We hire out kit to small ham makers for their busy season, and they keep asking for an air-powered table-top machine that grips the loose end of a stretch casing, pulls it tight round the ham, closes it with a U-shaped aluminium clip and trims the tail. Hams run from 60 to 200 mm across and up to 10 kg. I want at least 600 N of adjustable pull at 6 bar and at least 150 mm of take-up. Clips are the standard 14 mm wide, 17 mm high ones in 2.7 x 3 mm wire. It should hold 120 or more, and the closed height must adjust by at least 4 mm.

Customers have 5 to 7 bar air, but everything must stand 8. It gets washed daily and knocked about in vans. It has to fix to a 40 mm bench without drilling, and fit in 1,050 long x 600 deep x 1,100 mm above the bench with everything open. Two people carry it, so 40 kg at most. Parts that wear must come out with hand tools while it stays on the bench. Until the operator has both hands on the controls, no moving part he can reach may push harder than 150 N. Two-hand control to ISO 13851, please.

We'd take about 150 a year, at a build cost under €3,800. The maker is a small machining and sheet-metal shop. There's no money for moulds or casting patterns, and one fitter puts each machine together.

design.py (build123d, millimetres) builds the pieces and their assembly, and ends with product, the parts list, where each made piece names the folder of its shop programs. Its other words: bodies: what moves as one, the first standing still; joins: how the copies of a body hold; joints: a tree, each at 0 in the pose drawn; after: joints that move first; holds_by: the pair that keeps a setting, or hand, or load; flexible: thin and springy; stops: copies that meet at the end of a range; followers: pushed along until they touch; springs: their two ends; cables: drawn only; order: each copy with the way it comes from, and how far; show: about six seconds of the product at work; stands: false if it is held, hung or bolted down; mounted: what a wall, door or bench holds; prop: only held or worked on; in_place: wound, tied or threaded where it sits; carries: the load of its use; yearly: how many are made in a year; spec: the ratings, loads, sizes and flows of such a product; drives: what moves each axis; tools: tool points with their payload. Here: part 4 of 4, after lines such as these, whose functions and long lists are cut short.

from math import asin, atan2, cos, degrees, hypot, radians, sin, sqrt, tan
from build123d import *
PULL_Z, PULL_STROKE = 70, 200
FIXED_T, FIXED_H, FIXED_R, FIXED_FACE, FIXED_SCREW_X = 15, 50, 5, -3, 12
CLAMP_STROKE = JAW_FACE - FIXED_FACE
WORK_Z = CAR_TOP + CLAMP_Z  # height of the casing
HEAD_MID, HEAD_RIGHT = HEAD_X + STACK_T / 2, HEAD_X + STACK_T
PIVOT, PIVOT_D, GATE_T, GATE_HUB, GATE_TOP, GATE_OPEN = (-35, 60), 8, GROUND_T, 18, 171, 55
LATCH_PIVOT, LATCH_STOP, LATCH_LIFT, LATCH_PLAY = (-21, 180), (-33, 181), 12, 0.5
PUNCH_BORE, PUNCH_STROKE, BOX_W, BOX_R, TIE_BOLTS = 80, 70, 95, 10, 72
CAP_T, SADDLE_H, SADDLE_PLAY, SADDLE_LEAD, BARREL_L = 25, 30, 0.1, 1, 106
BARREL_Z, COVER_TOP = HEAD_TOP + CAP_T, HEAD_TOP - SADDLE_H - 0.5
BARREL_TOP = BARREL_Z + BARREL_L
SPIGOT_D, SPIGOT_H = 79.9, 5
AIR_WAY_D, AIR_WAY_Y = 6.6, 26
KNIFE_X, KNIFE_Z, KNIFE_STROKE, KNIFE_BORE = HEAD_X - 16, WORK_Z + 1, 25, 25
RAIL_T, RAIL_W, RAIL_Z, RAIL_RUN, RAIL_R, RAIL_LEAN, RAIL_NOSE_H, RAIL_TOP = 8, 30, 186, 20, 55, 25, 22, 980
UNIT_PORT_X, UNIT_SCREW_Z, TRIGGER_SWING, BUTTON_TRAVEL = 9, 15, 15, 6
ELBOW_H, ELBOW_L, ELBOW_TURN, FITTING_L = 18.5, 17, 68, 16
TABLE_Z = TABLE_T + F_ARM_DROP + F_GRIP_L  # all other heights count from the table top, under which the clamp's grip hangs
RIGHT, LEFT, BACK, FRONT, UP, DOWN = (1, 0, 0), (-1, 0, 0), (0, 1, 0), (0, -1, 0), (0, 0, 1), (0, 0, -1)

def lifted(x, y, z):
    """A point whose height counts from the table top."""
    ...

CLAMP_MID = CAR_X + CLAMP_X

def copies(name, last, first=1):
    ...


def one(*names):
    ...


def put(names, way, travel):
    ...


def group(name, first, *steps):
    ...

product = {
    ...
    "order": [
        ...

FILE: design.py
        group("head", ["Left plate-1"], put(copies("Head dowel", 4) + one("Latch stop"), LEFT, 25),
              put(one("Channel plate", "Channel cheek"), RIGHT, 20), put("Gate-1", RIGHT, 20), put("Right plate-1", RIGHT, 20), put(copies("Head screw", 3), RIGHT, 25),
              put("Gate pivot-1", RIGHT, 30), put("Pivot lock nut-1", LEFT, 15),
              put("Foot bar-1", LEFT, 20), put("Foot bar-2", RIGHT, 20), put(copies("Foot bar bolt", 2), RIGHT, 80), put(copies("Foot bar nut", 2), LEFT, 20)),
        put("@head", RIGHT, 30), put("Guide rod bolt-2", RIGHT, 45), put(copies("Base screw", 4), UP, 35),
        put("Spacer tube-1", LEFT, 20), put("Tube bolt-1", RIGHT, 65), put("Gate knob-1", LEFT, 20), put("Gate lip-1", RIGHT, 30), put("Knife guard-1", LEFT, 20), put(copies("Lip screw", 2), LEFT, 35),
        put("Latch-1", LEFT, 15), put("Latch screw-1", LEFT, 20),
        group("cover", ["Window cover-1"], put(one("Gate valve", "Gate valve plunger"), LEFT, 30), put(copies("Gate valve screw", 2), LEFT, 40), put("Latch spring-1", DOWN, 15)),
        put("@cover", UP, 10), put(copies("Cover screw", 2), LEFT, 25), put("Striker-1", LEFT, 45), put("Striker nut-1", RIGHT, 20),
        group("knife cylinder", one("Knife cylinder", "Knife rod"), put("Knife nose nut-1", FRONT, 60), put("Rod lock nut-2", FRONT, 15), put("Rod lock nut-3", FRONT, 10)),
        group("knife", ["Knife case-1"], put("@knife cylinder", BACK, 60), put(copies("Fitting", 5, 4), UP, 20), put("Knife holder-1", RIGHT, 35), put("Knife-1", RIGHT, 20)),
        put("@knife", LEFT, 20), put(copies("Knife case screw", 4), LEFT, 45),
        put("Die-1", RIGHT, 35), put("Product plate-1", RIGHT, 25), put(copies("Product plate screw", 3), RIGHT, 30),
        group("ram", ["Punch rod-1"], put("Punch-1", DOWN, 40), put("Punch pin-1", RIGHT, 30)),
        group("piston", ["Punch piston-1"], put("Punch piston seal-1", DOWN, 20), put("Punch guide ring-1", UP, 25)),
        group("upper cap", ["Upper cap-1"], put("Punch rod seal-2", DOWN, 30), put("Punch rod bush-2", DOWN, 25), put("Cap seal-2", DOWN, 15), put("Fitting-3", BACK, 20)),
        group("punch cylinder", ["Lower cap-1"], put("Punch rod seal-1", UP, 30), put("Punch rod bush-1", UP, 25), put("Cap seal-1", UP, 15), put("Fitting-2", BACK, 20),
              put("@ram", DOWN, 180), put("Stud seal-1", UP, 45), put("@piston", UP, 50), put("Tail rod-1", UP, 25), put("Punch bumper-1", UP, 140),
              put("Punch barrel-1", UP, 245), put("@upper cap", UP, 145), put(copies("Tie bolt", 4), UP, 160), put("Stop nut-1", UP, 50), put("Stop lock nut-1", UP, 25)),
        put("@punch cylinder", UP, 125), put(copies("Cross bolt", 2), LEFT, 120), put(copies("Cross bolt nut", 2), RIGHT, 20), put("Stop guard-1", UP, 120), put(copies("Guard screw", 2), UP, 130),
        group("magazine", ["Clip rail-1"], put("Clip stick-1", (1, 0, 1), 40), put("Follower weight-1", (cos(radians(RAIL_LEAN)), 0, sin(radians(RAIL_LEAN))), 30), put("Follower pin-1", FRONT, 25)),
        {"put": ["@magazine"], "path": [[-90, 0, 0], [0, -200, 0]]},
        group("controls", ["Control plate-1"], put("Tension regulator-1", FRONT, 25), put("Gauge-1", FRONT, 20), *[put([f"Trigger valve-{k}", f"Trigger lever-{k}"], FRONT, 25) for k in (1, 2)],
              put(one("Stop valve", "Stop button"), FRONT, 25), put(copies("Control screw", 8), BACK, 20)),
        put("@controls", BACK, 140), put(copies("Control plate screw", 2), BACK, 25),
        put(copies("Spacer tube", 3, 2), (-sin(radians(RAIL_LEAN)), 0, cos(radians(RAIL_LEAN))), 30), put(copies("Tube bolt", 3, 2), BACK, 65),
        {"put": ["Rail stay-1"], "path": [[-25, 0, 0], [0, 130, 0]]}, put(copies("Rail stay screw", 2), UP, 25),
        group("valves", ["Valve panel-1"], put(one("Valve block", "Clamp valve", "Distributor", "Two-hand block", "Delay valve"), LEFT, 20), put(copies("Valve screw", 12), RIGHT, 20),
              put("Service unit-1", RIGHT, 25), put(copies("Service unit screw", 2), LEFT, 20)),
        put("@valves", BACK, 40), put(copies("Panel screw", 3), RIGHT, 30),
        put("Trough stand-1", UP, 20), put(copies("Trough screw", 2), UP, 20),
        group("trough", ["Trough-1"], put(copies("Trough stud", 2), FRONT, 25)),
        put("@trough", FRONT, 220), put("Wing nut-1", BACK, 20),
        {"put": one("Barrel tie") + copies("Hose tie", 2), "in_place": "tied"},
        put(one("Table clamp jaw", "Table clamp bar", "Table clamp screw"), FRONT, 60),
    ],

    "show": [
        {"move": {"latch": LATCH_LIFT}, "seconds": 0.3},
        {"move": {"gate": GATE_OPEN, "carriage": PULL_STROKE}, "seconds": 1.1},
        {"move": {"gate": 0}, "seconds": 0.6},
        {"move": {"latch": 0, "clamp": CLAMP_STROKE}, "seconds": 0.4},
        {"move": {"trigger": TRIGGER_SWING, "left trigger": TRIGGER_SWING}, "seconds": 0.2},
        {"move": {"carriage": 40}, "seconds": 1},  # it stalls on the taut casing
        {"move": {"punch": PUNCH_STROKE}, "seconds": 0.5},
        {"move": {"knife": KNIFE_STROKE}, "seconds": 0.4},
        {"move": {"trigger": 0, "left trigger": 0, "punch": 0, "knife": 0}, "seconds": 0.5},
        {"move": {"latch": LATCH_LIFT}, "seconds": 0.2},
        {"move": {"gate": GATE_OPEN, "clamp": 0, "carriage": PULL_STROKE}, "seconds": 0.9},
    ],
    "carries": [{"on": ["Trough-1"], "newtons": 100}],
    "stands": False,
    "mounted": one("Base", "Table clamp jaw", "Table clamp bar", "Table clamp screw"),
    "spec": {
        "size": [930, 450, 980 + TABLE_Z],
        "grams": 29400,
        "loads": [{"on": "Fixed jaw-1", "newtons": 686, "way": RIGHT, "at": lifted(CLAMP_MID, FIXED_FACE, WORK_Z)}, {"on": "Die-1", "newtons": 2828, "way": DOWN}, {"in": "Punch barrel-1", "bar": 8}],
        "flows": [
            {"of": "air", "bar": 8, "bore": 3, "in": lifted(HEAD_MID, BOX_W / 2 + FITTING_L - 2, BARREL_Z - CAP_T / 2), "out": lifted(HEAD_MID, AIR_WAY_Y, BARREL_Z + SPIGOT_H + 5)},
            {"of": "air", "bar": 8, "bore": 3, "in": lifted(HEAD_MID, BOX_W / 2 + FITTING_L - 2, BARREL_TOP + CAP_T / 2), "out": lifted(HEAD_MID, AIR_WAY_Y, BARREL_TOP - SPIGOT_H)},
        ],
    },
}
